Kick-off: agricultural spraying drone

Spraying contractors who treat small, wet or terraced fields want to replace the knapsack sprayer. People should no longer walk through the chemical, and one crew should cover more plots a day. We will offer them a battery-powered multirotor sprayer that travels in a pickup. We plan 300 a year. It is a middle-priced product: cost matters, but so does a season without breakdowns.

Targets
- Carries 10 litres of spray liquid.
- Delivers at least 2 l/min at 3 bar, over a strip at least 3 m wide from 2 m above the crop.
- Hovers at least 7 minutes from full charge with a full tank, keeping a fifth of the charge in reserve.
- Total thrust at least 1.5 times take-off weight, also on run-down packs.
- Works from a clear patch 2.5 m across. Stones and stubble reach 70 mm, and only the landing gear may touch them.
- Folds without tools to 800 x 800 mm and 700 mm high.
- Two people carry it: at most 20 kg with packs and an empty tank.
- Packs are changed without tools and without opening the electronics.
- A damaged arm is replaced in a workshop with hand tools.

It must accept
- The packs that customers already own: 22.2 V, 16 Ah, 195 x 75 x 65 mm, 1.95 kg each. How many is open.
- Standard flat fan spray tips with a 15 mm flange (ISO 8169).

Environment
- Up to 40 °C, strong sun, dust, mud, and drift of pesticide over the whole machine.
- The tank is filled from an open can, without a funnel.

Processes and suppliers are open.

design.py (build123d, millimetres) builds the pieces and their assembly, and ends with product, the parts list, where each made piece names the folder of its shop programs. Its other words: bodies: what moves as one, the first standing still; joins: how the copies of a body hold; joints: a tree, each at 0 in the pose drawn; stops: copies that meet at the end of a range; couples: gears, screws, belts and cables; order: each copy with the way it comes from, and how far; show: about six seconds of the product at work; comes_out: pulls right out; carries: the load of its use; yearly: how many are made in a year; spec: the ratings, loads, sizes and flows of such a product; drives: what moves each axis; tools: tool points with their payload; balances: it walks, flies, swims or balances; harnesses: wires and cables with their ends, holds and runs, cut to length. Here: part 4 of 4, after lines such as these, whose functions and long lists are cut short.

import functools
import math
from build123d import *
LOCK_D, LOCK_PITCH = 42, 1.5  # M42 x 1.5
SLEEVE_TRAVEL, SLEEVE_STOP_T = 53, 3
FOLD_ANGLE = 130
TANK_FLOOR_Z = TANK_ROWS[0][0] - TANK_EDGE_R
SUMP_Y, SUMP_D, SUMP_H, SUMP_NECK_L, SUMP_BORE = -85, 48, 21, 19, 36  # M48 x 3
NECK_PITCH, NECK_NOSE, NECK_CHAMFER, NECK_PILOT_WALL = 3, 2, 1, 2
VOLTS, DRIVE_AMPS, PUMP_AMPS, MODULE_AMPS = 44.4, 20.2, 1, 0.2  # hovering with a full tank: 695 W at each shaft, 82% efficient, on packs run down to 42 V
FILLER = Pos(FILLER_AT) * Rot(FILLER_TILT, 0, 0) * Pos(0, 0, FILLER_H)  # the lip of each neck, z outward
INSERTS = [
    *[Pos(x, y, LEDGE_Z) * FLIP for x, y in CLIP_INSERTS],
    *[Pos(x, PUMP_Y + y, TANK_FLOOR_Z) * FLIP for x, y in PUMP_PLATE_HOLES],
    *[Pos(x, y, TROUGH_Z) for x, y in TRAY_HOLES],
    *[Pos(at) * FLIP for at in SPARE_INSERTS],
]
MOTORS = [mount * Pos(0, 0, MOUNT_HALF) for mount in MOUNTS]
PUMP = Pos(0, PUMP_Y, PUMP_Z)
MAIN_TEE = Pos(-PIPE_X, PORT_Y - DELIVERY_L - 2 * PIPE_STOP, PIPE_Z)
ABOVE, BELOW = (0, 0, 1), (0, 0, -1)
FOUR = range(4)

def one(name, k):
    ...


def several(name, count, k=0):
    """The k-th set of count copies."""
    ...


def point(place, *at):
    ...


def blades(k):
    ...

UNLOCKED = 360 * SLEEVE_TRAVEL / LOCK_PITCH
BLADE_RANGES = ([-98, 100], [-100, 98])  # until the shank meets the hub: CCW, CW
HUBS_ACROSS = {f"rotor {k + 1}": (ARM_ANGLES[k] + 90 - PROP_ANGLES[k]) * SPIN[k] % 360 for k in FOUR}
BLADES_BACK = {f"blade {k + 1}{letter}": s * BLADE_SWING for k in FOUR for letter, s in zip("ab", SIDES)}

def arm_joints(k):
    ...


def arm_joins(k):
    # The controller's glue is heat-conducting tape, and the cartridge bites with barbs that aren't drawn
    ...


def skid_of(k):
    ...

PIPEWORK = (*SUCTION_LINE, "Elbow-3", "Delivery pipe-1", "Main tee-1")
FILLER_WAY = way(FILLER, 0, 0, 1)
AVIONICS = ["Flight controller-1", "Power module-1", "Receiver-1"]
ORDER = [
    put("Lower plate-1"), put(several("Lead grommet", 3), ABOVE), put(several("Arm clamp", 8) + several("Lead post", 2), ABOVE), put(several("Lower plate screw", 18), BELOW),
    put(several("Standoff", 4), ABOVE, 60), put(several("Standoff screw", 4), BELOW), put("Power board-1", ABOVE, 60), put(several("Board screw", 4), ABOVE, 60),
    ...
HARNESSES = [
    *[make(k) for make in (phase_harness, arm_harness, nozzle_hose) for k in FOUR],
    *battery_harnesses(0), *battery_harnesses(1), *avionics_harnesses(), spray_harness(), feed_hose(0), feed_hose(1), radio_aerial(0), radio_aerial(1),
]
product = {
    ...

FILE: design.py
    "joins": [
        *[join for k in FOUR for join in arm_joins(k)],
        *[[one("Skid rail", side), one("Skid loop", side), "weld"] for side in (0, 1)],  # TIG
        *[[one(name, k), one("Skid rail", skid_of(k)), "clamp"] for k in FOUR for name in ("Tank clip", "Clip cap")],
        *[[copy, "Tank-1", "press"] for copy in several("Tank insert", len(INSERTS))],  # melted in, with a knurl of 7.6 that isn't drawn
        *[[a, b, "press"] for a, b in zip(PIPEWORK, PIPEWORK[1:])],  # push-in collets with O-rings, which let go when their collar is pressed
        *[[copy, one(name, side), "tie"] for side in (0, 1) for copy in several("Tee tie", 2, side) for name in ("Side tee", "Skid rail")],
        *[[a, b, "glue"] for a, b in zip(several("Foam pad", 3) * 2, AVIONICS + ["Power board-1", "Lower plate-1", "Lower plate-1"])],  # self-adhesive
        *[["Mast-1", copy, "glue"] for copy in several("Mast flange", 2)],
        *[[copy, "Tank-1", "weld"] for copy in ("Filler neck-1", "Sump neck-1")],  # spin welds
        *[[strap, copy, "tie"] for strap in several("Battery strap", 2) for copy in (*several("Battery", 2), "Battery tray-1")],  # hook and loop
        *[[a, b, "glue"] for a, b in (("Antenna-1", "Mast flange-2"), ("Status lamp-1", "Lower plate-1"), ("Battery mat-1", "Battery tray-1"))],  # acrylic tape
        *[[one("Pack plug", side), one("Supply plug", side), "press"] for side in (0, 1)],  # their sprung contacts aren't drawn
        ["Filler strainer-1", "Filler neck-1", "rests"],
        ["Filler gasket-1", "Filler cap-1", "press"],
    ],
    "joints": [
        *[joint for k in FOUR for joint in arm_joints(k)],
        {"name": "pump", "type": "hinge", "on": "frame", "moves": "pump rotor", "at": point(PUMP, 0, 0, 0), "axis": (0, 1, 0)},
        # The cap leaves its thread after three and a half turns, and is lifted from there
        {"name": "filler", "type": "screw", "on": "frame", "moves": "filler cap", "at": point(FILLER, 0, 0, 0), "axis": FILLER_WAY, "pitch": NECK_PITCH, "range": [0, 1800], "comes_out": True},
    ],
    # The sleeve is a union nut, captive on the arm. It leaves the fork's thread after seven turns, and is slid the rest of the way by hand
    "couples": [{"follows": f"lock {k + 1}.slide", "drive": f"lock {k + 1}.turn", "ratio": LOCK_PITCH / 360, "between": [one("Lock sleeve", k), one("Hinge fork", k)]} for k in FOUR],
    "stops": [
        *[{"joint": f"fold {k + 1}", "at": angle, "between": [one("Hinge tongue", k), one("Hinge fork", k)]} for k in FOUR for angle in (0, FOLD_ANGLE)],
        *[{"joint": f"lock {k + 1}.slide", "at": SLEEVE_TRAVEL, "between": [one("Lock sleeve", k), one("Sleeve stop", k)]} for k in FOUR],
        *[{"joint": f"blade {k + 1}{letter}", "at": angle, "between": [copy, one("Propeller hub", k)]}
          for k in FOUR for letter, copy in zip("ab", blades(k)) for angle in BLADE_RANGES[k % 2]],
    ],
    # 100 KV is 0.095 N m an ampere: 2.4 N m at 25 A, 5 N m at 53 A, and 4,440 rpm at 44.4 V without load.
    # With a full tank a rotor lifts 63 N at 2,950 rpm and 2.25 N m; flat out it lifts 120 N at 4,000 rpm and 4.2 N m, on fresh packs 140 N.
    "drives": [
        *[{"joint": f"rotor {k + 1}", "by": [one("Motor stator", k), one("Motor magnets", k)], "rated": 2.4, "peak": 5, "speed": 4440 * 6} for k in FOUR],
        {"joint": "pump", "by": ["Pump motor-1", "Pump rotor-1"], "rated": 0.1, "peak": 0.2, "speed": 3000 * 6},
    ],
    "tools": [{"on": "Tank-1", "at": [0, -20, 230], "payload_kg": 10}],
    "balances": True,
    "carries": [{"on": ["Tank-1"], "newtons": 100}],
    "harnesses": HARNESSES,
    "order": ORDER,
    "show": [
        {"move": {"pump": 1440, **{f"rotor {k + 1}": 1440 for k in FOUR}}, "seconds": 3, "steady": True},
        {"move": {name: 1440 + angle for name, angle in HUBS_ACROSS.items()}, "seconds": 0.8},
        {"move": {**BLADES_BACK, **{f"lock {k + 1}.turn": UNLOCKED for k in FOUR}}, "seconds": 1},
        {"move": {f"fold {k + 1}": FOLD_ANGLE for k in FOUR}, "seconds": 1.5},
    ],
    "spec": {
        "grams": 14700,
        "volts": VOLTS,
        "watts": 3450,
        "loads": [{"on": "Motor mount-1", "newtons": 140, "way": ABOVE, "at": point(MOTORS[0], 0, 0, 0)}, {"in": "Nozzle body-1", "bar": 5}],
        # The tank is vented. Past the pump 2.4 l/min go on at 3 bar through the hoses, lift the four diaphragms and leave by the tips
        "flows": [{"of": "water", "bar": 0, "in": [0, SUMP_Y, TANK_FLOOR_Z + 20], "out": point(MAIN_TEE, 0, 0, 0), "bore": 7}],
    },
}
